**Background**

A systems integrator fits glue stations to its customers' small assembly lines, each with its own fixtures. It needs a benchtop five-axis vision glue dispensing robot. The operator loads a small part, a camera finds it, and glue goes on its face and round its rim. Operators now do this by hand, and the beads vary.

**Goals**

- Parts up to 40 mm across, 40 mm high and 0.5 kg, of steel or on steel carriers.
- The angle between glue stream and part axis can change by at least 80° in all, passing through straight-on. The rim is followed without unwinding, at one turn a second.
- Travel common to camera and glue outlet: 300 mm across, 200 mm front to back, 100 mm vertically.
- Speed 500 mm/s horizontally and 300 mm/s vertically; linear repeatability 0.02 mm.
- Room for other fixtures of up to 100 N, and for 2 kg of tooling at the head.
- Build cost up to EUR 12,000, with optics, glue equipment and computer.

**Constraints**

- 60 a year.
- The whole station, with screen, computer and keyboard, stands on a 1,500 by 900 mm bench and weighs at most 80 kg.
- Electrics are serviced from behind, where 500 mm is free, without moving the machine.
- One 230 V supply, 500 W at work; shop air at 0.5 MPa; glue in 30 cc barrels.
- Two-shift indoor use. Glue drips must not reach the guides.
- A two-channel emergency stop. On a stop or power loss the head may sink 1 mm at most. The integrator guards the station on site.
- The maker is a small builder of bench automation. It can pay for no new dies, moulds or patterns, but may use stock sections from its standard three-axis machines. Fitters assemble by hand, so alignment must not depend on their skill.

---

**What the part asks of the machine**

The load is light and the geometry is hard. The glue reaches the part's face from straight above and its rim from the side, and a wet bead should lie nearly level. Tilting the head would swing the barrel, whose cap stands 165 mm above the nozzle, and would lay glue on a slope. So the part leans and turns, and the head stays upright.

A needle must follow a leaning face within a fraction of a millimetre. A jet valve shoots across a gap, which costs more but tolerates the lean. At 63° the 10 mm nozzle nut needs 5 × tan 63° − 1.5 = 8.3 mm of flight to the face's centre.

**Fixed bridge, moving table**

A moving bridge would carry columns, beam and head, and need a guided foot on each side. A fixed bridge with a moving table needs one Y drive under the middle, which costs less. The head moves in X and Z; the table carries tilt and spin.

Camera and nozzle stand 100 mm apart, so X gets 430 mm of travel to leave 330 mm in common. Y has 300 mm and Z 120 mm.

In one row, machine (675 mm), monitor (440), valve controller (260) and PC (235) would take 1,610 mm of a 1,500 mm bench. So the monitor hangs on an arm from the left column, and the PC lies on the valve controller.

**Frame**

The deck is 12 mm 6061 plate. The same deck in steel would add 0.60 × 0.542 × 0.012 × 5,150 = 20 kg and take the 62 kg station past its limit.

The beam is a 6063 section, 106 mm high and 98 mm deep, from the standard machines. Its hollow takes the 60 mm X servo, which in line with the screw would stick out of the side. Z body and Y cover are stock sections too, so no die is paid for. Each column has a cable duct milled into its outer face, and the 14 mm floor of that duct is also an end plate of the X axis.

**Three linear axes from one kit**

Belt axes are cheaper, but 20 N of seal friction within 0.02 mm asks for 1,000 N/mm, too much for a narrow belt. Each axis gets a 12 mm ball screw, two profile rails with four blocks, and a 200 W servo folded back by a 1:1 belt. X and Y have a 10 mm lead and Z has 5 mm.

- **Speed:** 3,000 rpm × 10 mm gives 500 mm/s. A 10 mm screw core over 606 mm whirls near 5,000 rpm. Z needs 3,600 rpm, above the servo's rated 3,000 but below its limit of 4,000.
- **Y force:** about 12 kg reaching 500 mm/s in 25 mm needs 12 × 5 = 60 N. The servo gives 0.64 × 0.85 × 2π / 0.010 = 340 N, which leaves 280 N; rotor and screw take about 60 N of it and the seals 20 N. X moves less than this.
- **Z force:** a 4 kg head weighs 40 N. At 3,600 rpm, 200 W still gives about 570 N.
- **Blocks:** 100 N at the tilt axis stands 112 mm to the side and 37 mm ahead of the saddle's centre. With blocks 64 by 56 mm apart, the worst one takes 100 × (112 / 64 + 37 / 56) / 2 + 25 = 146 N, against a rating of about 4,600 N for this 15 mm guide. The head's 40 N, taken at the nozzle, loads a Z block with 40 × 93 / 39 / 2 = 48 N, and sideways with 40 × 55 / 39 / 2 = 28 N; its 12 mm size is rated at about 2,800 N.

Of these three, only Z has a brake, because X and Y lie level. Each carriage reaches round both edges of a fixed cover strip, so drips fall on the strip and not on the rails.

**Tilt and spin**

A 2.5 kg housing with its centre at most 50 mm off the axis, plus a 0.5 kg part at 138 mm, needs up to 1.2 + 0.7 = 1.9 N m. A bare 0.5 N m stepper can't hold that. A worm gear could, but 5 arcminutes of play at 138 mm is 0.2 mm at the part. A 50:1 strain wave reducer gives 12 N m without that play, and its cross roller bearing carries the housing directly. The tilt runs from 63° left to 27° right, with a brake on the motor and a stop beyond each end.

The spindle runs in a matched pair of 7002 bearings. A 0.4 N m stepper with a 3:1 belt gives a peak of 1.1 N m after losses, of which 0.8 N m is counted on at speed. Part and holder, about 0.00025 kg m², need under 0.02 N m to reach one turn a second in 0.1 s. No wire crosses this joint, so it turns endlessly.

Four magnets hold the part in a 44 mm nest. At 63° a part 40 mm across and 40 mm high needs about 2 N from them to keep it from tipping.

**Room between holder and Z unit**

The nozzle stands 59 mm ahead of the Z cover. For the nozzle to reach the nest's front rim, an upright holder comes 22 + 32 = 54 mm behind it, which leaves at least 5 mm. Fully raised, the nozzle is 54 mm above the nest's floor, so a 40 mm part passes with 14 mm to spare.

**Processes for sixty sets**

Castings would need patterns, so deck, columns, carriages and most brackets are milled from plate. Both rail seats of an axis are cut in one holding, each with a shoulder for its rail, so fitters need not align rails by eye. Sheet covers and panels are laser cut, and bent where needed. Spindle, hub and holders are turned. Guides, screws, motors, reducer, valve, optics and all electrics but one interface board are bought.

**Cables, air and the stop**

Head cables climb the left column and cross in a chain on the beam. Fixture cables use a second chain beside the table, and those to the spindle housing go on in a free loop that takes up the tilt. Air passes a filter and the valve controller to valve and barrel.

The stop's two contacts feed a safety relay, which drops the 48 V contactor and the 24 V for enables and brakes.

**Assembly and service**

Dowels locate the main joints. The pins of saddle, X carriage, Z slide and table are pressed into the bare pieces on the bench, so that the press force never passes through the guide blocks. Base and Y axis come first, then bridge, Z unit, head, fixture and cables.

The electrics ride on a drawer that comes out 300 mm backward with the rear panel, still plugged in, on slack leads. Only the valve controller's lead and air tubes are too short for this and come off the panel first.

**Check against the brief**

- **Part size and mass:** met; 44 mm nest, 14 mm of lift over a 40 mm part. The magnets' hold is to be tested.
- **Lean of 80°:** met. The range is 90°, but over the centre of a 40 mm high part X runs out at 23° to the right, which leaves 86°.
- **Rim at one turn a second:** met, at 360°/s. Near both ends of the tilt the nest's lower side is out of reach, and the spindle turns it up.
- **Common travel:** met; 330 by 300 by 120 mm. With the holder upright under the head, Y must stop when the spindle is 24 mm behind the nozzle, which leaves 242 mm.
- **Speeds:** met; 500 and 300 mm/s.
- **Repeatability of 0.02 mm:** to be tested.
- **Fixture of 100 N, tooling of 2 kg:** met, by the forces above.
- **Bench:** met; about 1,255 by 740 mm, with the head at the far right, where the bend of its cable chain reaches past the column.
- **Mass:** met by estimate, 62 kg; to be weighed.
- **230 V, 500 W:** the voltage is met. Machine, valve controller and PC each need a socket, so a three-way socket strip behind the valve controller feeds them from one plug; it comes with its own lead and the machine's. The power isn't shown: the machine's 2.5 A at work is 230 × 2.5 = 575 VA, under 500 W only if the power factor is below 0.87, and PC and monitor add up to 50 W, besides what the valve controller takes. The cycle's mean power must be worked out before release, and its accelerations cut if it is too high; then it is to be measured.
- **Air and glue supply:** met; 0.5 MPa inlet and 30 cc barrel.
- **Drips:** the cover strips shield the rails; to be tested in two-shift use.
- **Life in two shifts:** not shown; for ball screws, reducer and flexing cables it must be worked out from the buyer's daily cycles.
- **Service from behind:** met; drawer and air filter take 300 + 50 = 350 of the 500 mm. At 300 mm the drives, relays, fuses and board stand clear, all but the contactor's front lug. The motion controller, the 24 V supply and most of the 48 V supply are still under the deck. They need 470 mm, which with the air filter would be 520, so the drawer must first be unplugged and the rear panel taken off it.
- **Two-channel stop:** met; each contact has its own lead to the relay, which detects cross faults and cuts both the drives' 48 V and their enables.
- **Sinking by 1 mm at most:** from rest, about 0.2 mm is expected before the brake closes, to be tested. Missed if the stop is pressed or power fails while the head moves down at full speed: in the brake's 22 ms or so it runs on 300 × 0.022 = 7 mm. Stopping within 1 mm would leave 2 × 1 / 300 s = 7 ms, too short for such a brake. So before release the buyer must choose which gives way: the 1 mm for a moving head, or the descent speed, which would fall below 0.8 / 0.022 = 36 mm/s, because the safety relay's release time adds to the brake's; how far below is to be measured.
- **Cost of EUR 12,000 at 60 a year:** not costed. Stock sections, one drive kit for three axes, steppers on the fixture and the absence of new tooling serve it, but the parts list must be priced before release.

The model doesn't yet have a lower descent speed.

Two more points remain. The machine has no guard of its own and relies on the integrator's. The spindle has no brake, so an off-centre part can swing round when power is lost. This stays open: either the spin motor gets a brake, which needs a longer housing, or the buyer must confirm that all parts are centred, and that answer isn't in yet.

design.py (build123d, millimetres) builds the pieces and their assembly, and ends with product, the parts list, where each made piece names the folder of its shop programs. Its other words: cables: drawn only; order: each copy with the way it comes from, and how far; show: about six seconds of the product at work; beside: lies by the product; carries: the load of its use; yearly: how many are made in a year; spec: the ratings, loads, sizes and flows of such a product; tools: tool points with their payload. Part 1 of 5:

FILE: design.py
"""Benchtop CCD vision jet dispenser. X and Z carry valve and camera; Y, tilt (B) and spin (C) carry the part."""
import math

from build123d import *


# Sheet metal
SHEET, HEAVY_SHEET, FLAG_T, BEND_R = 1.5, 2, 1, 2
BRACKET_SHEET, BRACKET_BEND_R = 3, 6

# Base
BASE_W, DECK_Z = 600, 135
BASE_D, DECK_T, FLANK_T, DECK_FRONT = 580, 12, 12, 38
DECK_DOWEL_Y = (275, 543)
FOOT_D, FOOT_H = 30, 12
FLOOR_Z = FOOT_H + HEAVY_SHEET
SLOPE_Y, SLOPE_DROP, PLINTH_Z = 30, 50, 56  # the control slope falls at 45 degrees
NOSE = (SLOPE_Y - SLOPE_DROP, DECK_Z - SLOPE_DROP)
PANEL_FLANGE, STUD_Y, CLINCH_Y = 22, 44, 14
PANEL_FIX_X = (-255, -85, 85, 255)
BUTTON_X, STOP_X, BUTTON_DROP, CONTROL_D = (87, 137, 187), 247, 22, 22
ROCKER_X, PENDANT_X, PLINTH_ROW_Z = -223, 215, 33
ROCKER_CUT, DSUB_CUT, DSUB_PITCH = (30, 22), (18, 10), 25  # KCD4 rocker; DE-9 socket
INLET_X, INLET_CUT, SOCKET_X, AIR_SOCKET_X, AIR_X, FAN_X, REAR_ROW_Z = -235, (48, 28), (-70, -105, -140), -180, 30, 150, 78
FAN_W, FAN_T, FAN_PITCH, VENT_W = 60, 15, 50, 4
WINDOW, WINDOW_SLIT, WINDOW_Z, DECK_WINDOW_Y = (36, 44), (33, 11), 72, 554  # cable ways to the columns and the Y chain

# Electrics, on a drawer that comes out backward with the rear panel
FEET_XY, FOOT_STUD = [(x, y) for x in (-276, 276) for y in (85, 520)], 9
DRAWER_W, DRAWER_FRONT, DRAWER_RUNNER, DRAWER_LIPS, DRAWER_PULL = BASE_W - 2 * FLANK_T - 2, 100, 10, (10, 20), 300
DRAWER_Z, DRAWER_FIX_Z = FLOOR_Z + DRAWER_RUNNER, 12
DRIVE_SUPPLY, DRIVE_SUPPLY_XY = (127, 250, 41), (-205, 235)
LOGIC_SUPPLY, LOGIC_SUPPLY_XY = (97, 129, 30), (-85, 175)
DRIVER, DRIVER_Y = (34, 106, 58), 345
DRIVER_X = {"y": 95, "z": 135, "x": 255, "tilt": 175, "spin": 215}
DRIVER_PLUGS = {"signal": -39, "power": -13, "encoder": 13, "motor": 39}
CONTROLLER, CONTROLLER_XY = (200, 110, 36), (175, 175)
RELAY, RELAY_XY, SAFETY_RELAY, SAFETY_RELAY_XY = (45, 70, 60), (-112, 320), (23, 100, 60), (-68, 345)
FUSE_BLOCK, FUSE_BLOCK_XY, SHUNT, SHUNT_XY = (80, 40, 25), (140, 485), (70, 50, 28), (232, 465)
EARTH_BAR, EARTH_BAR_XY, EARTH_WAYS, EARTH_PITCH = (10, 72, 10), (-255, 430), 7, 10
BOARD, BOARD_XY, BOARD_HOLES, STANDOFF_H = (110, 70, 1.6), (-150, 450), (100, 60), 10
BOARD_PLUGS = {"supply": (-36, 27), "safety": (-15, 27), "fan": (18, 27), "signals": (47, 0),
               "z brake": (-33, -27), "tilt brake": (-13, -27), "light": (7, -27), "valve": (27, -27)}
LOOM_X, LOOM_Z, DUCT_X, FOLD_Y = -225, 116, 327, (54, 375)  # where the cables run under the deck and in the columns, and where their service loops turn
LANE_X, LANE_Z = (-42, 70), 34  # leads that cross the drawer dip here, to pass under the Y servo
EARTH_XY, DECK_EARTH_XY, FRONT_EARTH_X, REAR_EARTH_XZ = (-140, 34), (-270, 558), -170, (-205, 108)
TAG_T, PLUG_H, LUG_T, LUG_REACH, STUD_D, CLINCH_D = 0.8, 10, 3, 5, 4, 5.4
SOCKET_SPAN, TUBE_PITCH, FILTER_MOUTH = (-20, 24), 8, (32, 20)

# Bridge
COLUMN_W, COLUMN_D, COLUMN_TOP = 36, 98, 530
COLUMN_Y = BASE_D - COLUMN_D / 2
COLUMN_WALL, POCKET_R = 10, 6
BEAM_Z, BEAM_H = 475, 106
BEAM_SEAT_Y, BEAM_WEB, BEAM_WALL = 500, 8, 4
BEAM_PORTS, BEAM_PINS = [(v, h) for v in (-43, 43) for h in (-14, -62)], [(v, -5) for v in (-46, 46)]
HATCH, HATCH_XV, HATCH_RIM = (180, 64), (185, -5), (14, 3)  # the X servo comes out here
X_COVER_FLAT, Z_COVER_FLAT, COVER_LIP, COVER_SCREW_V, X_COVER_SCREW_X = 36, 34, 6.5, 23, 324  # the slits beside the covers are narrower than a finger
REGULATOR_YZ = (506, 503)

# Linear units: along the travel, v across it, h above the rail seat
SCREW_D, SCREW_H, MOTOR_OFFSET, COVER_H, LIP_H = 12, 16, 60, 34, 18
NUT_D, NUT_L, NUT_FLANGE, NUT_FLATS, NUT_FLANGE_T, NUT_PCD = 24, 30, 40, 30, 8, 32  # SFU12 nut
NUT_FLOAT = 0.2  # play a side, in which the nut centres on its screw before its flange is tightened
CARRIAGE_H, RIDGE_W = 25, 31
RAIL_SINK, RAIL_RELIEF, DATUM_H = 1, 0.5, 2  # each rail lies in a milled seat, against its outer shoulder; each carriage has a shoulder for its blocks
DRIVE_PLATE_T, IDLE_PLATE_T, TONGUE_W = 14, 12, 64
SCREW_BEARING_D, SCREW_BEARING_W, FIXED_JOURNAL, END_JOURNAL = 19, 6, 8, 6  # 719/8 pair and 626
NIP, END_FLOAT = 0.3, 1  # clamped bearings stand proud of their seat, and end bearings slide in theirs
BEARING_FACE = DRIVE_PLATE_T + NIP
BEARING_LIP = BEARING_FACE - 2 * SCREW_BEARING_W
E_CLIP = (4, 9, 0.7)  # DIN 6799
RETAINER, RETAINER_PITCH, RETAINER_BORE = (35, 26), 26, 16
RETAINER_T, RETAINER_SINK = 3, 1  # its screws are tightened to 0.6 N m, and their heads are sunk to pass under the pulley
PULLEY_D, PULLEY_W, PULLEY_S, PULLEY_FLANGE, BELT_W = 22.2, 10, 18.5, 1.5, 9  # HTD 3M, 24 teeth
CLAMP_L, CLAMP_WALL, CLAMP_SLIT, CLAMP_GRIP = 7, 7, 1, 4  # the pulleys' slit hubs
SERVO_W, SERVO_PILOT, SERVO_PCD, SERVO_SHAFT, SERVO_FLANGE = 60, 50, 70, 11, 6  # 60 mm servo flange
SERVO_L, BRAKE_SERVO_L, FLAT, BELT_SETTING = 73, 100, 0.5, 3
OVERRUN, SQUEEZE, BUFFER_D, BUFFER_L, BUFFER_POST_L, BUFFER_STUD, BUFFER_V = 3, 5, 12, 17, 30, (4, 6), -26
Z_BUFFER_V = -27  # Z's buffers stand lower, beside the widest place of the nut's flange
SENSOR_V, SENSOR_GAP, LEAD_HOLE_S, LEAD_HOLE_D = 15, 12, 32, 7
SENSOR_HOLES, FLAG_HOLES, FLAG_W, VANE_L = (8, 16), (11, 19), 8, 15
MGN15 = dict(rail=(15, 10), pitch=40, block=(42, 32, 16), holes=(20, 25), tap=4, v=32, spread=28, screw=12)
MGN12 = dict(rail=(12, 8), pitch=25, block=(35, 27, 13), holes=(15, 20), tap=3.5, v=30, spread=19.5, screw=10)
X_TRAVEL, Y_TRAVEL, Z_TRAVEL, XY_LEAD, Z_LEAD = (-200, 230), (-150, 150), (-60, 60), 10, 5
HEAD_X, SADDLE_Y, SLIDE_Z = -184, 240, 462

# Y unit and table
Y_UNIT_W, Y_FRONT = 140, 54
Y_MID, Y_CAP_T, Y_NECK = 316, 30, 48
Y_END_SCREWS = [(s * v, h) for s in (-1, 1) for v, h in ((62, 27), (54, 6))]
SILL = (10, 12)
Y_WING, Y_WING_H = (71, 85), 37
TABLE, TABLE_FRONT = (200, 160, 10), 140
TABLE_Z = DECK_Z + Y_WING_H + TABLE[2]
FIXTURE_T, FIXTURE_LEFT, FIXTURE_FRONT = 8, -88, 158
FIXTURE_Z = TABLE_Z + FIXTURE_T
TABLE_RELIEF_X, FIXTURE_RELIEF_X, WING_RELIEF, SWING_GAP = 56, 46, 4, 6  # room for the housing to swing

# Z unit
X_WING, X_WING_H, Z_WING, Z_WING_H = (49, 62), 50, (44, 54), 37
Z_UNIT_W, Z_WALL, Z_TOP, Z_CAP_T = 104, 5, 703, 8
Z_WEB, Z_BOTTOM, Z_MID, Z_DRIVE_Z, Z_CAP_REACH, HOOD_H = 10, 374, 504, 652, 40, 44
Z_SEAT_Y = BEAM_SEAT_Y - X_WING_H - Z_WEB

# Head, measured from the middle of the Z slide on the tool plate's face
TOOL_W, TOOL_SPAN, TOOL_PITCH = 150, (-106, 108), 25
TOOL_T, GROOVE_T, GROOVE_PLAY = 10, 2, 0.05  # two upright grooves keep the brackets square
TOOL_Y = Z_SEAT_Y - Z_WING_H - TOOL_T
TOOL_REACH = 46  # the nozzle covers the whole nest before the holder comes near the Z cover
NOZZLE, OPTIC, BRACKET_BACK = (-55, -TOOL_REACH, -128), (45, -TOOL_REACH), TOOL_REACH + GROOVE_T
VALVE_T, VALVE_BRACKET_X, VALVE_BRACKET_Z, CLIP_T = 20, (8, 44), (25, 90), 4
BARREL_X, BARREL_D, BARREL_Z = -39, 25, (22, 143)  # 30 cc barrel with luer outlet
CAMERA_W, CAMERA_Z, LENS_L, C_MOUNT = 30, 51, 69, 25.4  # C-mount, 1 inch x 32
EXTENSION_L = 10  # with this ring the 35 mm lens focuses from about 95 to 140 mm
BRACKET_W, BRACKET_T, BRACKET_PITCH = 54, 6, 42
CAMERA_BRACKET_Z, CAMERA_SLOT = (-15, 40), 34
LIGHT_Z, LIGHT_H, LIGHT_TOP_D, LIGHT_D, LIGHT_BORE, LIGHT_SHELF_T, LIGHT_BRACKET_H = -74, 33, 46, 74, 28, 8, 32

# Tilting spindle, measured from where B and C cross: z along the spindle, x toward the housing's upper face
LEAN = 63
TILT_CENTRE, TILT_RANGE, TILT_RATIO = (112, 203, 264), 90, 50
HOUSING_X, HOUSING_Z, HOUSING_W, END_PLATE_T, TAIL_X = (-76, 29), (-59, 54), 76, 12, -94
END_FACE = HOUSING_Z[1] + END_PLATE_T
TILT_PLATE_T, PAD_T, PAD_GAP, STOP_BAR = 10, 2, 1.5, (40, 25)
REDUCER_D, REDUCER_BODY, REDUCER_PILOT, REDUCER_L, REDUCER_FLANGE = 79, 62, 56, 29, 8  # size 17 unit
REDUCER_PCD, OUTPUT_D, OUTPUT_PCD, OUTPUT_PILOT, WAVE_HUB_D, WAVE_GRUB_Z = 71, 38, 27, 16, 14, 2
TILT_BRACKET_R, TILT_BRACKET_T, TILT_FOOT_X, TILT_EAR_X = 41, 16, (-12, 47), 52
HEEL_X, HEEL_TOP, HEEL_T = (-12, 40), -26, 30  # the bracket's thick leg
DOG, DOG_R, DOG_ANGLE, TILT_OVERRUN, TILT_BUFFER_L, TILT_BUFFER_STUD = (10, 35), 50, -6, 2, 12, (6, 8)  # the stop past upright
STEPPER_W, STEPPER_PITCH, STEPPER_PILOT, STEPPER_SHAFT, STEPPER_L, BRAKE_STEPPER_L = 42, 31, 22, 5, 60, 100  # NEMA 17
SPIN_MOTOR_X, SPIN_MOTOR_Z, MOTOR_PLATE_T, SPIN_PULLEY_Z = -48.3, 8, 8, 17  # centres of a 180 mm GT2 belt
BIG_PULLEY_D, SMALL_PULLEY_D = 37.7, 12.2  # GT2, 60 and 20 teeth
SEAT_D, SEAT_Z, SEAT_PILOT, SPIGOT = 52, 35, 36, 2
SPINDLE_D, SPINDLE_TAIL_D, SPINDLE_COLLAR, SPINDLE_BEARING_D, SPINDLE_BEARING_W = 15, 12, 20, 32, 9  # 7002
SPINDLE_BEARING_Z = HOUSING_Z[1] + SPIGOT - 2 * SPINDLE_BEARING_W
HUB_D, HUB_Z, HUB_L, HUB_PCD = 34, 73, 18, 26
FLANGE_D, FLANGE_T, HOLDER_D, HOLDER_T, NEST = 86, 12, 64, 16, (44, 3)
MAGNET_D, MAGNET_T, MAGNET_PCD = 6, 3, 34  # they hold a steel part, or its steel carrier, in the nest
MAGNET_SINK = 0.2  # the part lies on the nest's floor and not on the magnets
NOTCH_W, NOTCH_R, NOTCH_DROP = 14, 17, 4  # two finger notches reach under the part
FLANGE_Z = HUB_Z + HUB_L
HOLDER_Z = FLANGE_Z + FLANGE_T + SPIGOT
INDEX_X, INDEX_HOLES, INDEX_LEAD = -21, [(-19, -9), (-19, 9)], (-60, -26)
TILT_SENSOR_R, TILT_SENSOR_TURN, STEPPER_PLUG, PLUG_WINDOW = 64, 22, 28, (30, 22)
P_CLIP_BORE, P_CLIP_WALL, P_CLIP_REACH = 9, 1.5, 11

# Cable chains
LINK_W, LINK_H, CHAIN_H = 52, 18, 162
LINK_PITCH, BEND_LINKS = 32, 7
LINK_HOLES, LINK_FLOOR = [(LINK_PITCH / 2, y) for y in (-14, 0)], 3.5
LINK_BEND = 180 / BEND_LINKS
CHAIN_RISE = LINK_PITCH / math.tan(math.radians(LINK_BEND / 2))
END_SOLE = (CHAIN_H - CHAIN_RISE) / 2  # from an end link's pins to the face that it is screwed to
X_CHAIN_START, X_CHAIN_Y, X_CHAIN_RUNS = -237, 549, (12, 8)
Y_CHAIN_START, Y_CHAIN_X, Y_CHAIN_RUNS = 520, 231, (11, 3)
TRAY_W, TRAY_H, TRAY_SKIRT = 62, 10, 22
X_BRACKET_X, Y_BRACKET_X, Y_BRACKET_FRONT, Y_BRACKET_Z = (-36, 120), (198, 258), 222, (222, 300)

# Monitor and the units on the bench
ARM_PLATE_T, ARM_PLATE_Z, SHELF_L, SHELF_W, SHELF_T, SHELF_ROOT, ARM_X = 8, (20, 246), 64, 44, 12, 32, -388
ELBOW, ELBOW_H, ARM_CAP, ARM_CAP_Z, ARM_CAP_LEAN = (-90, 94), 36, (12, 24), 47, -17
FERRITE, WRAP, INLINE_PLUG = (4, 14, 24), (15, 17, 30), (15, 12, 40)
MONITOR, MONITOR_CENTRE, SCREEN, VESA = (440, 45, 300), (-613, 440, 446), (402, 256), 75  # 19 inch, VESA 75
VALVE_BOX, VALVE_BOX_XY, VALVE_BOX_TURN = (260, 230, 160), (-561, 205), -4
VALVE_BOX_SEAM, VALVE_BOX_SCREWS = 129, [(y, z) for y in (58, 212) for z in (38, 136)]
VALVE_BOX_PORTS, VALVE_BOX_PORT_Z, FITTING_L = {"supply": 0, "jet": 20, "glue": 38}, 40, 10  # push-in fittings at the back
PC, PC_XY = (215, 140, 54), (-557, 225)
KEYBOARD, KEYBOARD_XY, KEY_PITCH, MOUSE_XY = (450, 145), (-532, 45), 19, (-346, -22)

# Metric screws: pitch, clearance hole, cap head diameter, hex key, counterbore
METRIC = {3: (0.5, 3.4, 5.5, 2.5, 6.2), 4: (0.7, 4.5, 7, 3, 7.6), 5: (0.8, 5.5, 8.5, 4, 9.5), 6: (1, 6.6, 10, 5, 11), 8: (1.25, 9, 13, 6, 14)}
DOWEL_D, DOWEL_L, LEAD_IN, SLIP = 6, 16, 0.5, 0.03
DOWEL_TIGHT, DOWEL_FREE = DOWEL_D - 0.03, DOWEL_D + 0.02  # reamers for an m6 pin
DOWEL_SLOT = (DOWEL_D + 0.04, 1)  # width and play along it, for the second of two pins that stand far apart

UP, DOWN, LEFT, RIGHT, FRONT, REAR = (0, 0, 1), (0, 0, -1), (-1, 0, 0), (1, 0, 0), (0, -1, 0), (0, 1, 0)
ADD, CUT = Mode.ADD, Mode.SUBTRACT
SIDES = (-1, 1)


# ---------------------------------------------------------------- features

def across(width, middle=0):
    return middle - width / 2, middle + width / 2


def grid(width, height):
    return [(a, b) for a in across(width) for b in across(height)]


def ring(pcd, count, start=45):
    turns = [math.radians(start + 360 * k / count) for k in range(count)]
    return [(pcd / 2 * math.cos(t), pcd / 2 * math.sin(t)) for t in turns]


def rounded(us, vs, radius):
    return [(us[0], vs[0], radius), (us[1], vs[0], radius), (us[1], vs[1], radius), (us[0], vs[1], radius)]


def mirrored(half):
    """A whole outline from the corners of its right half."""
    return half + [(-p[0], *p[1:]) for p in reversed(half)]


def facing(point, way):
    return Plane(origin=point, z_dir=way).location


def plane_at(axis, level):
    return {"x": Plane.YZ.offset(level), "y": Plane.XZ.offset(-level), "z": Plane.XY.offset(level)}[axis]


def outline(corners, plane):
    """A sketch through corners (u, v) or (u, v, fillet radius)."""
    with BuildSketch(plane) as sketch:
        Polygon(*[p[:2] for p in corners], align=None)
        for u, v, radius in (p for p in corners if len(p) == 3):
            fillet(sketch.vertices().sort_by_distance((u, v, 0))[0], radius)
    return sketch.sketch


def prism(corners, span, axis="z", mode=ADD):
    """Extrudes an outline over a span of the axis."""
    way = {"x": RIGHT, "y": REAR, "z": UP}[axis]
    extrude(outline(corners, plane_at(axis, min(span))), abs(span[1] - span[0]), dir=way, mode=mode)


def turned(corners, mode=ADD):
    """Revolves an outline of (diameter, z) about z."""
    revolve(outline([(p[0] / 2, *p[1:]) for p in corners], Plane.XZ), Axis.Z, mode=mode)


def block(xs, ys, zs, mode=ADD):
    with Locations(tuple(sum(span) / 2 for span in (xs, ys, zs))):
        Box(*(abs(b - a) for a, b in (xs, ys, zs)), mode=mode)


def boss(d, span, spots=((0, 0),), axis="z", mode=ADD):
    with Locations(*[plane_at(axis, sum(span) / 2).location * Pos(*spot) for spot in spots]):
        Cylinder(d / 2, abs(span[1] - span[0]), mode=mode)


def bore(d, span, spots=((0, 0),), axis="z"):
    boss(d, span, spots, axis, CUT)


def slots(width, length, span, spots, axis="z", turn=0, mode=CUT):
    with BuildSketch(plane_at(axis, sum(span) / 2)) as sketch:
        with Locations(*spots):
            SlotCenterToCenter(length, width, rotation=turn)
    extrude(sketch.sketch, abs(span[1] - span[0]) / 2, both=True, mode=mode)


def holes(profile, places):
    """Sinks a hole of the profile (diameter, z) at each place."""
    with BuildPart() as hole:
        turned([(0, profile[0][1]), *profile] + ([(0, profile[-1][1])] if profile[-1][0] else []))
    with Locations(*places):
        add(hole.part, mode=CUT)


def seat(d, depth, place):
    """A bearing seat or pilot bore with its lead-in."""
    holes([(d + 2 * LEAD_IN, 0), (d, -LEAD_IN), (d, -depth)], [place])


def tap_holes(d, engaged, places, through=None):
    pitch = METRIC[d][0]
    thread = math.ceil(engaged + 1.5 * pitch)
    core, deep = round(d - pitch + 0.01, 1), thread + 2 * pitch
    blind = [(d, 0), (d, -thread), (core, -thread), (core, -deep), (0, -deep - 0.3 * core)]
    holes([(d, 0), (d, -through)] if through else blind, places)


def tapped(screws, place, through=None):
    """Tapped holes for a set of screws, in the piece that stands at place."""
    tap_holes(screws.d, screws.length - screws.grip, screws.seen_from(place), through)


def drilled(screws, place, sunk=0):
    """Clearance holes for a set of screws, counterbored if the heads are sunk."""
    _, clear, _, _, wide = METRIC[screws.d]
    head = [(wide, screws.grip + sunk), (wide, screws.grip)] if sunk else []
    holes([*head, (clear, screws.grip), (clear, 0)], screws.seen_from(place))


def reamed(dowels, place, through=None):
    """Dowel holes, tight below the joint and free above it: through a span measured from the joint, or blind."""
    d, deep, core = DOWEL_FREE if through and max(through) > 0 else DOWEL_TIGHT, dowels.length - dowels.grip + 1, DOWEL_D - 0.2
    blind = [(d, 0), (d, -deep), (core, -deep), (core, -deep - 0.6), (0, -deep - 0.6 - 0.3 * core)]
    holes([(d, z) for z in through] if through else blind, dowels.seen_from(place))


def beside(path, gap):
    """The path that runs at a gap to the left of the given one."""
    ways = [(Vector(*b[:2]) - Vector(*a[:2])).normalized() for a, b in zip(path, path[1:])]
    lefts = [Vector(-w.Y, w.X) for w in (ways[0], *ways, ways[-1])]
    return [tuple(Vector(*p[:2]) + (a + b) * (gap / (1 + a.dot(b))))[:2] for p, a, b in zip(path, lefts, lefts[1:])]


def folded(path, thickness, span, axis, radius=BEND_R):
    """Sheet that lies to the left of a path and is bent at each of its corners."""
    near, far = list(path), beside(path, thickness)
    for k, (a, b, c) in enumerate(zip(path, path[1:], path[2:]), 1):
        turns_left = (b[0] - a[0]) * (c[1] - b[1]) > (b[1] - a[1]) * (c[0] - b[0])
        near[k] = (*b, radius + thickness * turns_left)
        far[k] = (*far[k], radius + thickness * (not turns_left))
    prism(near + far[::-1], span, axis)


def hexagon(flats, span, mode=ADD):
    prism(ring(flats / math.cos(math.pi / 6), 6, 0), span, mode=mode)


# ---------------------------------------------------------------- places and screw sets

FASTENERS = []


def point(place, *xyz):
    return tuple((place * Pos(*xyz)).position)


def heading(place, way):
    return tuple(round(c, 6) for c in Vector(point(place, *way)) - place.position)


class Screws:
    """A set of like screws or dowels. The spots lie on the tapped piece's face; the heads bear a grip above it."""

    def __init__(self, kind, d, length, grip, frame, way, spots, body="frame"):
        self.kind, self.d, self.length, self.grip, self.body = kind, d, length, grip, body
        self.way = heading(frame, way)
        self.faces = [frame * facing(spot, way) for spot in spots]
        self.piece = "Dowel pin" if kind == "Dowel" else f"{kind} screw M{d}x{length}"
        before = sum(len(s.faces) for s in FASTENERS if s.piece == self.piece)
        self.copies = [f"{self.piece}-{before + k + 1}" for k in range(len(spots))]
        FASTENERS.append(self)

    def seen_from(self, place):
        return [place.inverse() * face for face in self.faces]


def dowels(frame, way, spots, body="frame"):
    return Screws("Dowel", DOWEL_D, DOWEL_L, DOWEL_L / 2, frame, way, spots, body)


def clamp_spot(shaft, flange):
    """Where the screw of a pulley's hub leaves the slit."""
    return shaft / 2 + 3, CLAMP_SLIT / 2, PULLEY_W + flange + (CLAMP_L + CLAMP_SLIT) / 2


class Unit:
    """A linear axis: two rails, a ball screw between them, and a servo behind the seat that drives it by a 1:1 belt.
    Its frame lies on the face that the rails are sunk in, with x toward the drive end."""

    def __init__(self, name, number, on, moves, plane, guide, travel, lead, stands, ends, home, lead_v=SENSOR_V, buffer_v=BUFFER_V):
        self.name, self.number, self.on, self.moves, self.guide, self.lead = name, number, on, moves, guide, lead
        self.frame = frame = plane.location
        self.idle_s, self.drive_s = ends
        self.range = [end - stands for end in travel]
        self.carriage_l = 2 * guide["spread"] + guide["block"][0] + 2
        self.rail_l, middle = travel[1] - travel[0] + self.carriage_l + 2 * (OVERRUN + SQUEEZE), sum(travel) / 2
        self.seat_span, self.block_top = across(self.rail_l + 2 * POCKET_R, middle), guide["block"][2] - RAIL_SINK
        count = int((self.rail_l - 20) // guide["pitch"]) + 1
        self.rail_holes = [(k - (count - 1) / 2) * guide["pitch"] for k in range(count)]
        rail_v, end, home_s = across(2 * guide["v"]), self.carriage_l / 2, abs(travel[home > 0])
        block_xy = grid(2 * guide["spread"], 2 * guide["v"])
        homeward = Rot(0, 0, 180 * (home > 0))

        self.rails = [frame * Pos(middle, v, -RAIL_SINK) for v in rail_v]
        self.buffer_seats = [frame * facing((s, -home * buffer_v, self.block_top + BUFFER_D / 2 + 0.5), way) for s, way in zip(ends, (RIGHT, LEFT))]
        self.home_end = int(home > 0)
        self.buffers = [at * Pos(0, 0, BUFFER_POST_L * (k == self.home_end)) for k, at in enumerate(self.buffer_seats)]
        self.carriage = frame * Pos(stands, 0, 0) * homeward
        self.blocks = [self.carriage * Pos(*xy, -RAIL_SINK) for xy in block_xy]
        self.nut = self.carriage * Pos(end, 0, SCREW_H) * Rot(0, 90, 0)
        self.flag = self.carriage * Plane((-end, SENSOR_V, CARRIAGE_H - 4.5), x_dir=REAR, z_dir=LEFT).location
        self.sensor = frame * homeward * Pos(-home_s - end - SENSOR_GAP, SENSOR_V, 0) * Rot(0, 0, 180)
        self.lead_hole = self.sensor * Pos(LEAD_HOLE_S, SENSOR_V - lead_v, 0)
        self.drive = frame * Pos(self.drive_s, 0, SCREW_H) * Rot(0, 90, 0)
        self.idle = frame * Pos(self.idle_s, 0, SCREW_H) * Rot(0, 90, 0)
        self.motor = self.drive * Pos(MOTOR_OFFSET, 0, 0)
        self.bearings = [self.drive * Pos(0, 0, BEARING_LIP + k * SCREW_BEARING_W) for k in (0, 1)]
        self.retainer = self.drive * Pos(0, 0, BEARING_FACE)
        self.screw_pulley, self.motor_pulley = self.drive * Pos(0, 0, PULLEY_S) * Rot(0, 0, -90), self.motor * Pos(0, 0, PULLEY_S + PULLEY_W) * Rot(0, 180, 0)

        self.rail_screws = Screws("Cap", 3, guide["screw"], guide["rail"][1] - 4.5, frame, UP, [(middle + s, v, -RAIL_SINK) for v in rail_v for s in self.rail_holes], on)
        self.block_screws = Screws("Cap", 3, 8, 8.5 - guide["tap"], self.carriage, UP, [(x + a, y + b, self.block_top) for x, y in block_xy for a, b in grid(*guide["holes"])], moves)
        self.nut_screws = Screws("Cap", 4, 16, NUT_FLANGE_T, self.nut, UP, ring(NUT_PCD, 4), moves)
        self.flag_screws = Screws("Button", 3, 6, FLAG_T, self.flag, UP, [(x, 0) for x in FLAG_HOLES], moves)
        self.sensor_screws = Screws("Button", 3, 8, LUG_T, self.sensor, UP, [(x, 0) for x in SENSOR_HOLES], on)
        self.motor_screws = Screws("Cap", 5, 20, DRIVE_PLATE_T, self.motor, UP, ring(SERVO_PCD, 4), on)
        self.retainer_screws = Screws("Button", 3, 8, RETAINER_T - RETAINER_SINK + NIP, self.drive, UP, [(0, v, DRIVE_PLATE_T) for v in across(RETAINER_PITCH)], on)
        self.screw_clamp = Screws("Cap", 3, 10, CLAMP_GRIP, self.screw_pulley, FRONT, [clamp_spot(END_JOURNAL, 0)], f"{name} screw")
        self.motor_clamp = Screws("Cap", 3, 10, CLAMP_GRIP, self.motor_pulley, FRONT, [clamp_spot(SERVO_SHAFT, PULLEY_FLANGE)], f"{name} rotor")


Y = Unit("y", 1, "frame", "table", Plane((0, Y_MID, DECK_Z), x_dir=REAR, z_dir=UP), MGN15, Y_TRAVEL, XY_LEAD, SADDLE_Y - Y_MID,
         (Y_FRONT + IDLE_PLATE_T - Y_MID, BASE_D - Y_CAP_T - DRIVE_PLATE_T - Y_MID), home=-1)
X = Unit("x", 2, "frame", "carriage", Plane((0, BEAM_SEAT_Y, BEAM_Z), x_dir=RIGHT, z_dir=FRONT), MGN15, X_TRAVEL, XY_LEAD, HEAD_X, across(BASE_W), home=-1)
Z = Unit("z", 3, "carriage", "head", Plane((HEAD_X, Z_SEAT_Y, Z_MID), x_dir=UP, z_dir=FRONT), MGN12, Z_TRAVEL, Z_LEAD, SLIDE_Z - Z_MID,
         (Z_BOTTOM + IDLE_PLATE_T - Z_MID, Z_DRIVE_Z - Z_MID), home=1, lead_v=41, buffer_v=Z_BUFFER_V)
UNITS = (Y, X, Z)
WORLD = Location()

# Base
FLANK_X = across(BASE_W - FLANK_T)
DECK_AT, TRAY_AT, FRONT_AT, REAR_AT = Pos(0, 0, DECK_Z), Pos(0, 0, FOOT_H), Pos(0, 0, FLOOR_Z), Pos(0, BASE_D, REAR_ROW_Z)
FLANKS_AT = [Pos(x, 0, FLOOR_Z) for x in FLANK_X]
FRONT_LINE = [(SLOPE_Y, DECK_Z - FLOOR_Z), (NOSE[0], NOSE[1] - FLOOR_Z), (0, PLINTH_Z - FLOOR_Z), (0, 0)]
CONTROLS_AT = [Pos(x, SLOPE_Y - BUTTON_DROP, DECK_Z - BUTTON_DROP) * Rot(45, 0, 0) for x in (*BUTTON_X, STOP_X)]
ROCKER_AT, PENDANT_AT = (Pos(x, 0, PLINTH_ROW_Z) * Rot(90, 0, 0) for x in (ROCKER_X, PENDANT_X))
INLET_AT, AIR_AT, AIR_SOCKET_AT, *SOCKETS_AT = (REAR_AT * Pos(x, SHEET, 0) * Rot(-90, 0, 0) for x in (INLET_X, AIR_X, AIR_SOCKET_X, *SOCKET_X))
FAN_AT, DRAWER_AT = REAR_AT * Pos(FAN_X, 0, 0) * Rot(90, 0, 0), Pos(0, 0, DRAWER_Z)
DRIVE_SUPPLY_AT, LOGIC_SUPPLY_AT, CONTROLLER_AT, RELAY_AT = (DRAWER_AT * Pos(*xy) for xy in (DRIVE_SUPPLY_XY, LOGIC_SUPPLY_XY, CONTROLLER_XY, RELAY_XY))
SAFETY_RELAY_AT, FUSE_BLOCK_AT, SHUNT_AT, EARTH_BAR_AT = (DRAWER_AT * Pos(*xy) for xy in (SAFETY_RELAY_XY, FUSE_BLOCK_XY, SHUNT_XY, EARTH_BAR_XY))
BOARD_AT = DRAWER_AT * Pos(*BOARD_XY, STANDOFF_H - HEAVY_SHEET)
DRIVERS_AT = {axis: DRAWER_AT * Pos(x, DRIVER_Y) for axis, x in DRIVER_X.items()}
STUD_SEATS_AT = [Pos(x, STUD_Y, DECK_Z - DECK_T) * Rot(180, 0, 0) for x in PANEL_FIX_X]
EARTHS_AT = {"Floor tray": Pos(*EARTH_XY, FLOOR_Z), "Front panel": Pos(FRONT_EARTH_X, CLINCH_Y, FLOOR_Z + SHEET),
             "Rear panel": Pos(REAR_EARTH_XZ[0], BASE_D, REAR_EARTH_XZ[1]) * Rot(90, 0, 0), "Deck": Pos(*DECK_EARTH_XY, DECK_Z - DECK_T) * Rot(180, 0, 0)}
ENTRIES_AT = [*(Plane((s * (BASE_W / 2 - FLANK_T), COLUMN_Y, WINDOW_Z), x_dir=REAR, z_dir=(-s, 0, 0)).location for s in SIDES), Pos(Y_CHAIN_X, DECK_WINDOW_Y, DECK_Z)]
LUGGED = [(CONTROLLER_AT, CONTROLLER), (RELAY_AT, RELAY), (SAFETY_RELAY_AT, SAFETY_RELAY), (FUSE_BLOCK_AT, FUSE_BLOCK), (SHUNT_AT, SHUNT), (EARTH_BAR_AT, EARTH_BAR),
          *((at, DRIVER) for at in DRIVERS_AT.values())]
LUGS_XY = [point(at, 0, y, 0)[:2] for at, size in LUGGED for y in across(size[1] + 2 * LUG_REACH)]

deck_screws = Screws("Cap", 5, 16, 6, WORLD, UP, [(x, y, DECK_Z - DECK_T) for x in FLANK_X for y in range(80, 480, 130)])
deck_dowels = {s: dowels(WORLD, UP, [(x, y, DECK_Z - DECK_T) for y in DECK_DOWEL_Y]) for s, x in zip(SIDES, FLANK_X)}
tray_screws = Screws("Button", 4, 8, HEAVY_SHEET, WORLD, DOWN, [(x, y, FLOOR_Z) for x in FLANK_X for y in range(40, BASE_D, 170)])
plinth_screws = Screws("Button", 4, 6, HEAVY_SHEET, WORLD, DOWN, [(x, CLINCH_Y, FLOOR_Z) for x in PANEL_FIX_X])
rear_screws = Screws("Button", 4, 8, SHEET, REAR_AT, REAR, [(x, 0, z) for x in FLANK_X for z in across(50)])
rear_top_screws = Screws("Button", 4, 8, SHEET, DECK_AT, REAR, [(x, BASE_D, -DECK_T / 2) for x in range(-180, 181, 120)])
drawer_screws = Screws("Button", 4, 6, SHEET, DRAWER_AT, REAR, [(x, BASE_D, DRAWER_FIX_Z) for x in PANEL_FIX_X])
fan_screws = Screws("Button", 4, 25, SHEET, FAN_AT, DOWN, grid(FAN_PITCH, FAN_PITCH))
pendant_screws = Screws("Button", 3, 6, SHEET, PENDANT_AT, UP, [(x, 0, -SHEET) for x in across(DSUB_PITCH)])
drive_supply_screws = Screws("Button", 4, 6, HEAVY_SHEET, DRIVE_SUPPLY_AT, DOWN, grid(50, 150))
logic_supply_screws = Screws("Button", 3, 6, HEAVY_SHEET, LOGIC_SUPPLY_AT, DOWN, [(x, 0) for x in across(33)])
lug_screws = Screws("Button", 4, 8, LUG_T, DRAWER_AT, UP, LUGS_XY)
earth_screw = Screws("Button", 4, 8, 2 * TAG_T, EARTHS_AT["Deck"], UP, [(0, 0)])
board_screws = Screws("Button", 3, 6, BOARD[2], BOARD_AT, UP, grid(*BOARD_HOLES))

# Bridge: a column's origin lies on its inner face, level with the beam's middle
COLUMN_AT = {s: Pos(s * BASE_W / 2, COLUMN_Y, BEAM_Z) for s in SIDES}
COLUMN_COVER_AT = {s: COLUMN_AT[s] * Pos(s * COLUMN_W, 0, 0) for s in SIDES}
COLUMN_SPAN = (FLOOR_Z - BEAM_Z, COLUMN_TOP - BEAM_Z)
COLUMN_BOLT_Z, COLUMN_RIM = across(68, WINDOW_Z - BEAM_Z), across(COLUMN_D - COLUMN_WALL)
BRIDGE_END = BASE_W / 2 + COLUMN_W + SHEET
REGULATOR_AT = Pos(-BRIDGE_END, *REGULATOR_YZ) * Rot(0, -90, 0)
CHAIN_TRAY_AT, HATCH_AT = Pos(0, X_CHAIN_Y, BEAM_Z + BEAM_H / 2), X.frame * Pos(*HATCH_XV, BEAM_SEAT_Y - BASE_D)

column_bolts = {s: Screws("Cap", 8, 25, DRIVE_PLATE_T, COLUMN_AT[s], (s, 0, 0), [(0, y, z) for y in across(50) for z in COLUMN_BOLT_Z]) for s in SIDES}
column_dowels = {s: dowels(COLUMN_AT[s], (s, 0, 0), [(0, 0, z) for z in COLUMN_BOLT_Z]) for s in SIDES}
beam_screws = {s: Screws("Cap", 6, 25, DRIVE_PLATE_T, X.frame, (s, 0, 0), [(s * BASE_W / 2, v, h) for v, h in BEAM_PORTS]) for s in SIDES}
beam_dowels = {s: dowels(X.frame, (s, 0, 0), [(s * BASE_W / 2, v, h) for v, h in BEAM_PINS]) for s in SIDES}
column_cover_screws = {s: Screws("Button", 3, 6, SHEET, COLUMN_COVER_AT[s], (s, 0, 0), [(0, y, z) for y in COLUMN_RIM for z in range(44, low, -123)])
                       for s, low in zip(SIDES, (ARM_PLATE_Z[1] - BEAM_Z, COLUMN_SPAN[0]))}
x_cover_screws = Screws("Button", 3, 6, SHEET, X.frame, UP, [(*xy, COVER_H - SHEET) for xy in grid(2 * X_COVER_SCREW_X, 2 * COVER_SCREW_V)])
chain_tray_screws = Screws("Button", 4, 6, HEAVY_SHEET, CHAIN_TRAY_AT, REAR, [(x, TRAY_W / 2, 8 - TRAY_SKIRT) for x in range(-200, 201, 200)])
hatch_screws = Screws("Button", 3, 6, SHEET, HATCH_AT, DOWN, grid(HATCH[0] + HATCH_RIM[0], HATCH[1] - 14))

# Y unit and table
Y_SPAN, SILL_V = (Y.idle_s, Y.drive_s), across(2 * Y_END_SCREWS[-1][0])
SILL_HOLES = range(-200, 201, 200)
Y_FRONT_AT, Y_DRIVE_AT, Y_CAP_AT = (Y.frame * Pos(s, 0, 0) for s in (*Y_SPAN, Y.drive_s + DRIVE_PLATE_T))
TABLE_AT, FIXTURE_AT = Pos(0, SADDLE_Y, TABLE_Z), Pos(0, SADDLE_Y, FIXTURE_Z)
Y_ARM = sum(Y_WING) / 2

sill_screws = Screws("Cap", 4, 20, DECK_T, Y.frame, DOWN, [(s, v) for v in SILL_V for s in SILL_HOLES])
y_front_screws = Screws("Cap", 4, 16, 7.5, Y_FRONT_AT, LEFT, [(0, v, h) for v, h in Y_END_SCREWS])
y_rear_screws = Screws("Cap", 4, 35, 26.5, Y_DRIVE_AT, RIGHT, [(0, v, h) for v, h in Y_END_SCREWS])
y_drive_screws = Screws("Cap", 5, 20, DECK_T, Y_DRIVE_AT, DOWN, [(DRIVE_PLATE_T / 2, v) for v in across(92)])
y_drive_dowels = dowels(Y_DRIVE_AT, DOWN, [(DRIVE_PLATE_T / 2, v) for v in across(74)])
y_front_dowels = dowels(Y_FRONT_AT, DOWN, [(-IDLE_PLATE_T / 2, v) for v in across(80)])
table_screws = Screws("Cap", 5, 12, 4, TABLE_AT, UP, [(s * Y_ARM, y, -TABLE[2]) for s, y in ((-1, -42), (-1, 42), (1, 14), (1, 42))], "table")
table_dowels = dowels(TABLE_AT, UP, [(s * Y_ARM, 28, -TABLE[2]) for s in SIDES], "table")
fixture_screws = Screws("Cap", 5, 12, 3, TABLE_AT, UP, [(-70, -60), (-25, -60), (-70, 44), (0, 44), (62, 14), (62, 52), (92, 14), (92, 52)], "table")
fixture_dowels = dowels(TABLE_AT, UP, [(-70, -10), (50, 33)], "table")

# Z unit
Z_SPAN = (Z_BOTTOM - Z_MID, Z_TOP - Z_CAP_T - Z_MID)
Z_FOOT_AT, Z_DRIVE_AT, Z_CAP_AT = (Z.frame * Pos(s, 0, 0) for s in (Z.idle_s, Z.drive_s, Z_SPAN[1]))
X_BRACKET_AT = Pos(HEAD_X, Z_SEAT_Y, Z_TOP - Z_CAP_T - BRACKET_SHEET)
TONGUE_H = SCREW_H - MOTOR_OFFSET - TONGUE_W / 2

z_body_screws = Screws("Cap", 5, 12, 4, X.carriage, UP, [(*xy, X_WING_H) for xy in grid(83, sum(X_WING))], "carriage")
z_body_dowels = dowels(X.carriage, UP, [(0, v, X_WING_H) for v in across(sum(X_WING))], "carriage")
z_foot_screws = Screws("Cap", 4, 12, 5, Z_FOOT_AT, DOWN, [(-IDLE_PLATE_T / 2, v) for v in across(70)], "carriage")
z_drive_screws = Screws("Cap", 5, 16, 8, Z_DRIVE_AT, RIGHT, [(0, v, -Z_WEB / 2) for v in across(30)], "carriage")
z_drive_dowels = dowels(Z_DRIVE_AT, RIGHT, [(0, v, -Z_WEB / 2) for v in across(52)], "carriage")
z_foot_dowels = dowels(Z_FOOT_AT, DOWN, [(-IDLE_PLATE_T / 2, v) for v in across(44)], "carriage")
z_cap_screws = Screws("Cap", 4, 12, 3.5, Z_CAP_AT, RIGHT, [(0, v, -Z_WEB / 2) for v in across(90)], "carriage")
z_cover_screws = Screws("Button", 3, 6, SHEET, Z.frame, UP, [(s, v, COVER_H - SHEET) for s in (Z.idle_s - IDLE_PLATE_T / 2, Z_SPAN[1] + Z_CAP_T / 2) for v in across(2 * COVER_SCREW_V)], "carriage")
hood_screws = {s: Screws("Button", 3, 6, SHEET, Z_DRIVE_AT, (0, s, 0), [(DRIVE_PLATE_T / 2, s * (TONGUE_W / 2 + 3), h) for h in (-28, -60)], "carriage") for s in SIDES}
x_bracket_screws = Screws("Cap", 4, 10, BRACKET_SHEET, Z_CAP_AT, LEFT, [(0, v, h) for v in across(50) for h in (-18, -33)], "carriage")

# Head
TOOL_AT = Pos(HEAD_X, TOOL_Y, SLIDE_Z)
VALVE_AT, CAMERA_AT, LIGHT_AT = TOOL_AT * Pos(*NOZZLE), TOOL_AT * Pos(*OPTIC, CAMERA_Z), TOOL_AT * Pos(*OPTIC, LIGHT_Z)
BARREL_AT, CLIP_AT = VALVE_AT * Pos(BARREL_X, 0, 0), VALVE_AT * Pos(BARREL_X, 0, VALVE_BRACKET_Z[1])
VALVE_SLOTS, VALVE_HOLES = [(35, 42), (35, 68)], [(18, 34), (18, 56)]
WRAP_AT = Plane((HEAD_X, 385, Z_TOP + 15), x_dir=(1, 2, 0), z_dir=(2, -1, -2)).location  # the spiral wrap that bundles the leads over the Z unit

tool_screws = Screws("Cap", 4, 12, 3.5, TOOL_AT, FRONT, [(x, TOOL_T, k * TOOL_PITCH) for x in across(sum(Z_WING)) for k in (-1, 0, 1)], "head")
tool_dowels = dowels(TOOL_AT, FRONT, [(sum(Z_WING) / 2, TOOL_T, z) for z in across(TOOL_PITCH)], "head")
valve_bracket_screws = Screws("Cap", 5, 16, 9, VALVE_AT, FRONT, [(x, BRACKET_BACK, z) for x, z in VALVE_SLOTS], "head")
valve_screws = Screws("Cap", 4, 25, 16, VALVE_AT, FRONT, [(x, VALVE_T / 2, z) for x, z in VALVE_HOLES], "head")
clip_screws = Screws("Cap", 3, 10, CLIP_T, VALVE_AT, UP, [(x, 18, VALVE_BRACKET_Z[1]) for x in (14, 26)], "head")
camera_bracket_screws = Screws("Cap", 5, 12, BRACKET_T, CAMERA_AT, FRONT, [(x, BRACKET_BACK, 12) for x in across(BRACKET_PITCH)], "head")
camera_screws = Screws("Cap", 3, 20, 16.5, CAMERA_AT, REAR, [(x, CAMERA_W / 2, CAMERA_W / 2 + z) for x, z in grid(20, 20)], "head")
light_bracket_screws = Screws("Cap", 4, 12, BRACKET_T, LIGHT_AT, FRONT, [(x, BRACKET_BACK, z) for x in across(BRACKET_PITCH) for z in (15, 26)], "head")
light_screws = Screws("Cap", 3, 10, 4.5, LIGHT_AT, UP, ring(37, 4), "head")

# Tilting spindle
CRADLE = Pos(*TILT_CENTRE) * Rot(0, -LEAN, 0)
REDUCER_AT = Pos(*TILT_CENTRE) * Pos(0, HOUSING_W / 2 + REDUCER_L, 0) * Rot(90, 0, 0)
OUTPUT_AT = CRADLE * Pos(0, HOUSING_W / 2, 0) * Rot(90, 0, 0)
TILT_MOTOR_AT = REDUCER_AT * Pos(0, 0, -TILT_BRACKET_T)
TILT_SENSOR_AT = REDUCER_AT * Rot(0, 0, TILT_SENSOR_TURN) * Pos(0, -TILT_SENSOR_R, 0)
TILT_FLAG_AT = Plane(point(TILT_SENSOR_AT, 0, 0, REDUCER_L), x_dir=heading(TILT_SENSOR_AT, REAR), z_dir=REAR).location
DOG_AT = REDUCER_AT * Rot(0, 0, DOG_ANGLE) * Pos(DOG_R, 0, REDUCER_L + TILT_PLATE_T - DOG[1])
DOG_TOUCH = 2 * math.degrees(math.asin((DOG[0] + BUFFER_D) / 4 / DOG_R))
TILT_BUFFER_AT = REDUCER_AT * Rot(0, 0, DOG_ANGLE - TILT_RANGE - TILT_OVERRUN - DOG_TOUCH) * Pos(DOG_R, 0, 0)
TILT_FOOT = FIXTURE_Z - TILT_CENTRE[2]
TILT_REAR = TILT_MOTOR_AT.position.Y
STOP_AT = Pos(0, TILT_CENTRE[1], FIXTURE_Z)
PAD_AT = CRADLE * Pos(TAIL_X - PAD_GAP - PAD_T, 0, END_FACE - END_PLATE_T / 2) * Rot(0, 90, 0)
END_PLATE_AT, SEAT_AT, SPINDLE_AT, HUB_AT, FLANGE_AT, HOLDER_AT = (CRADLE * Pos(0, 0, z) for z in (HOUSING_Z[1], SEAT_Z, SPIN_PULLEY_Z, HUB_Z, FLANGE_Z, HOLDER_Z))
SPIN_MOTOR_AT, SMALL_PULLEY_AT = (CRADLE * Pos(SPIN_MOTOR_X, 0, z) for z in (SPIN_MOTOR_Z, SPIN_PULLEY_Z))
SPINDLE_BEARINGS_AT = [CRADLE * Pos(0, 0, SPINDLE_BEARING_Z + k * SPINDLE_BEARING_W) for k in (0, 1)]
INDEX_AT, SPIN_PLUG_Z = CRADLE * Pos(INDEX_X, 0, END_FACE), SPIN_MOTOR_Z - STEPPER_L + STEPPER_PLUG
P_CLIPS_AT = {"table": TILT_MOTOR_AT * Pos(-32, -10, 0) * Rot(0, 180, 0), "cradle": CRADLE * Pos(SPIN_MOTOR_X - P_CLIP_REACH, HOUSING_W / 2, -2) * Rot(-90, 0, 0)}
Y_BRACKET_AT = Pos(Y_BRACKET_X[0], TILT_REAR, Y_BRACKET_Z[1])
INLINE_PLUG_AT = Plane((214, 283, 264), x_dir=(4, 0, 1), z_dir=(1, 0, -4)).location
WALL_Y = (HOUSING_W - TILT_PLATE_T) / 2
HEEL_HOLES = (HEEL_X[0] + 7, HEEL_X[1] - 7)

tilt_foot_screws = Screws("Cap", 5, 16, FIXTURE_T, REDUCER_AT, FRONT, [(x, TILT_FOOT, z) for x in HEEL_HOLES for z in across(18, -HEEL_T / 2)], "table")
tilt_foot_dowels = dowels(REDUCER_AT, FRONT, [(x, TILT_FOOT, -HEEL_T / 2) for x in HEEL_HOLES], "table")
stop_screws = Screws("Cap", 4, 12, 3.5, STOP_AT, DOWN, [(6, y) for y in across(50)], "table")
tilt_motor_screws = Screws("Cap", 3, 12, 8, TILT_MOTOR_AT, UP, grid(STEPPER_PITCH, STEPPER_PITCH), "table")

reducer_screws = Screws("Cap", 4, 16, REDUCER_FLANGE, REDUCER_AT, UP, ring(REDUCER_PCD, 6, 0), "table")
tilt_sensor_screws = Screws("Button", 3, 8, LUG_T, TILT_SENSOR_AT, UP, [(x, 0) for x in SENSOR_HOLES], "table")
y_bracket_screws = Screws("Cap", 4, 10, BRACKET_SHEET, TILT_MOTOR_AT, DOWN, [(TILT_EAR_X, y) for y in (-16, -36)], "table")
wave_grub = Screws("Set", 3, 6, 6, REDUCER_AT, REAR, [(0, STEPPER_SHAFT / 2 - FLAT, WAVE_GRUB_Z)], "tilt rotor")
p_clip_screws = {body: Screws("Cap", 4, 10, 2 * P_CLIP_WALL, at, UP, [(0, 0)], body) for body, at in P_CLIPS_AT.items()}
output_screws = Screws("Cap", 5, 16, TILT_PLATE_T, OUTPUT_AT, UP, ring(OUTPUT_PCD, 6, 0), "cradle")
tilt_flag_screws = Screws("Button", 3, 6, FLAG_T, TILT_FLAG_AT, UP, [(x, 0) for x in FLAG_HOLES], "cradle")
end_plate_screws = Screws("Cap", 4, 16, 7.5, END_PLATE_AT, UP, [(x, WALL_Y) for x in (-64, -23, 18)], "cradle")
seat_screws = Screws("Cap", 4, 16, 7.5 + NIP, END_PLATE_AT, UP, [(*xy, -NIP) for xy in ring(44, 4)], "cradle")
motor_plate_screws = Screws("Cap", 4, 16, TILT_PLATE_T, SPIN_MOTOR_AT, REAR, [(x, HOUSING_W / 2 - TILT_PLATE_T, MOTOR_PLATE_T / 2) for x in across(16)], "cradle")
spin_motor_screws = Screws("Cap", 3, 12, MOTOR_PLATE_T, SPIN_MOTOR_AT, UP, grid(STEPPER_PITCH, STEPPER_PITCH), "cradle")
index_screws = Screws("Button", 3, 8, LUG_T, INDEX_AT, UP, INDEX_HOLES, "cradle")
housing_screws = [Screws("Button", 3, 6, SHEET, CRADLE, RIGHT, [(HOUSING_X[1] - SHEET, WALL_Y, z) for z in (-30, 32)], "cradle"),
                  Screws("Button", 3, 6, SHEET, CRADLE, DOWN, [(x, WALL_Y, HOUSING_Z[0] + SHEET) for x in (-50, 0)], "cradle")]
small_pulley_grub = Screws("Set", 3, 6, 6, SMALL_PULLEY_AT, FRONT, [(0, FLAT - STEPPER_SHAFT / 2, 3)], "spin rotor")
big_pulley_grub = Screws("Set", 3, 6, 6, SPINDLE_AT, FRONT, [(0, FLAT - SPINDLE_TAIL_D / 2, 3)], "spindle")
hub_grub = Screws("Set", 5, 8, 8, HUB_AT, FRONT, [(0, 2 * FLAT - SPINDLE_D / 2, HUB_L / 2)], "spindle")
index_flag_screws = Screws("Button", 3, 6, FLAG_T, HUB_AT, DOWN, ring(HUB_PCD, 2), "spindle")
holder_screws = Screws("Cap", 3, 30, 23, FLANGE_AT, UP, ring(HUB_PCD, 4), "spindle")


class Chain:
    """A cable chain. Its frame lies at the fixed end, with x along the lower run."""

    def __init__(self, unit, frame, runs, sense, first):
        self.unit, self.frame, self.sense, (self.lower, self.upper) = unit, frame * Pos(0, 0, END_SOLE), sense, runs
        self.slopes = [0] * self.lower + [LINK_BEND * k for k in range(1, BEND_LINKS)] + [180] * self.upper
        self.places, pin = [], self.frame
        for slope in self.slopes:
            self.places.append(pin * Rot(0, -slope, 0))
            pin = self.places[-1] * Pos(LINK_PITCH, 0, 0) * Rot(0, slope, 0)
        self.last = len(self.slopes) - 1
        self.lifts = self.lower + math.floor(min(sense * end for end in unit.range) / (2 * LINK_PITCH))
        self.bodies = ["frame"] * self.lifts + [f"{unit.name} chain {k}" for k in range(self.lifts, self.last)] + [unit.moves]
        self.copies = [f"Chain end-{2 * unit.number - 1}", *(f"Chain link-{first + k}" for k in range(self.last - 1)), f"Chain end-{2 * unit.number}"]
        self.fixed_screws = Screws("Button", 3, 10, LINK_FLOOR, self.places[0], UP, [(*xy, -END_SOLE) for xy in LINK_HOLES])
        self.moving_screws = Screws("Button", 3, 8, LINK_FLOOR, self.places[-1], UP, [(*xy, -END_SOLE) for xy in LINK_HOLES], unit.moves)

    def rolled(self, travel):
        """How far each hinge has turned when the axis has moved; the last one finds its own place."""
        first = self.lower + math.floor(self.sense * travel / (2 * LINK_PITCH))
        chord, run = math.hypot(CHAIN_RISE, LINK_PITCH), (self.last - first - BEND_LINKS) * LINK_PITCH
        end = (self.lower - self.upper + 1 - first) * LINK_PITCH + self.sense * travel
        reach = math.hypot(end, CHAIN_RISE)
        lean = math.atan2(CHAIN_RISE, end) - math.acos((chord ** 2 + reach ** 2 - run ** 2) / (2 * chord * reach))
        upper = math.degrees(math.atan2(CHAIN_RISE - chord * math.sin(lean), end - chord * math.cos(lean))) % 360
        bend = [math.degrees(lean) + LINK_BEND * (k - BEND_LINKS // 2) for k in range(BEND_LINKS)]
        turns = [now - drawn for now, drawn in zip([0] * first + bend + [upper] * self.last, self.slopes)]
        return {self.bodies[k]: round(turns[k] - turns[k - 1], 4) for k in range(self.lifts, self.last - 1)}


Y_CHAIN = Chain(Y, Pos(Y_CHAIN_X, Y_CHAIN_START, DECK_Z) * Rot(0, 0, -90), Y_CHAIN_RUNS, sense=-1, first=1)
X_CHAIN = Chain(X, CHAIN_TRAY_AT * Pos(X_CHAIN_START, 0, HEAVY_SHEET), X_CHAIN_RUNS, sense=1, first=Y_CHAIN.last)
CHAINS = (Y_CHAIN, X_CHAIN)

# Monitor and the units on the bench
ARM_PLATE_AT = Pos(-BRIDGE_END, COLUMN_Y, DECK_Z)
SHELF_AT, ARM_AT = ARM_PLATE_AT * Pos(-ARM_PLATE_T, 0, 0), Pos(ARM_X, COLUMN_Y, DECK_Z)
ELBOW_AT, MONITOR_AT = ARM_AT * Pos(ELBOW[0], 0, ELBOW[1]), Pos(*MONITOR_CENTRE)
VESA_AT = MONITOR_AT * Pos(0, MONITOR[1], 0)
WRIST = (MONITOR_CENTRE[0] - ARM_X - ELBOW[0], MONITOR_CENTRE[2] - DECK_Z - ELBOW[1] - ELBOW_H)
VALVE_BOX_AT, PC_AT = Pos(*VALVE_BOX_XY) * Rot(0, 0, VALVE_BOX_TURN), Pos(*PC_XY, VALVE_BOX[2])
KEYBOARD_AT, MOUSE_AT = Pos(*KEYBOARD_XY), Pos(*MOUSE_XY) * Rot(0, 0, -15)
DISPLAY, DISPLAY_XZ, KNOB_XZ = (112, 70), (-37, 88), [(72, 51), (72, 119)]
ANTENNAS = [(-93, -4), (93, 28)]
SOCKET_STRIP, SOCKET_STRIP_AT = (160, 36, 36), Pos(-560, 630)
STRIP_HOLES = [(-58, 11), (-42, 11), (-50, 25), (-6.4, 17), (6.4, 17), (42, 11), (58, 11), (50, 25)]  # valve controller, PC and machine
MAINS_PLUG_AT, ADAPTER_AT, AIR_PLUG_AT = SOCKET_STRIP_AT * Pos(-50, -24), SOCKET_STRIP_AT * Pos(0, -90), facing((260, 640, 7), RIGHT)
MONITOR_LEADS = {6: 22, 4: 53}
FERRITE_AT = MONITOR_AT * Pos(MONITOR_LEADS[FERRITE[0]], 30, -207)
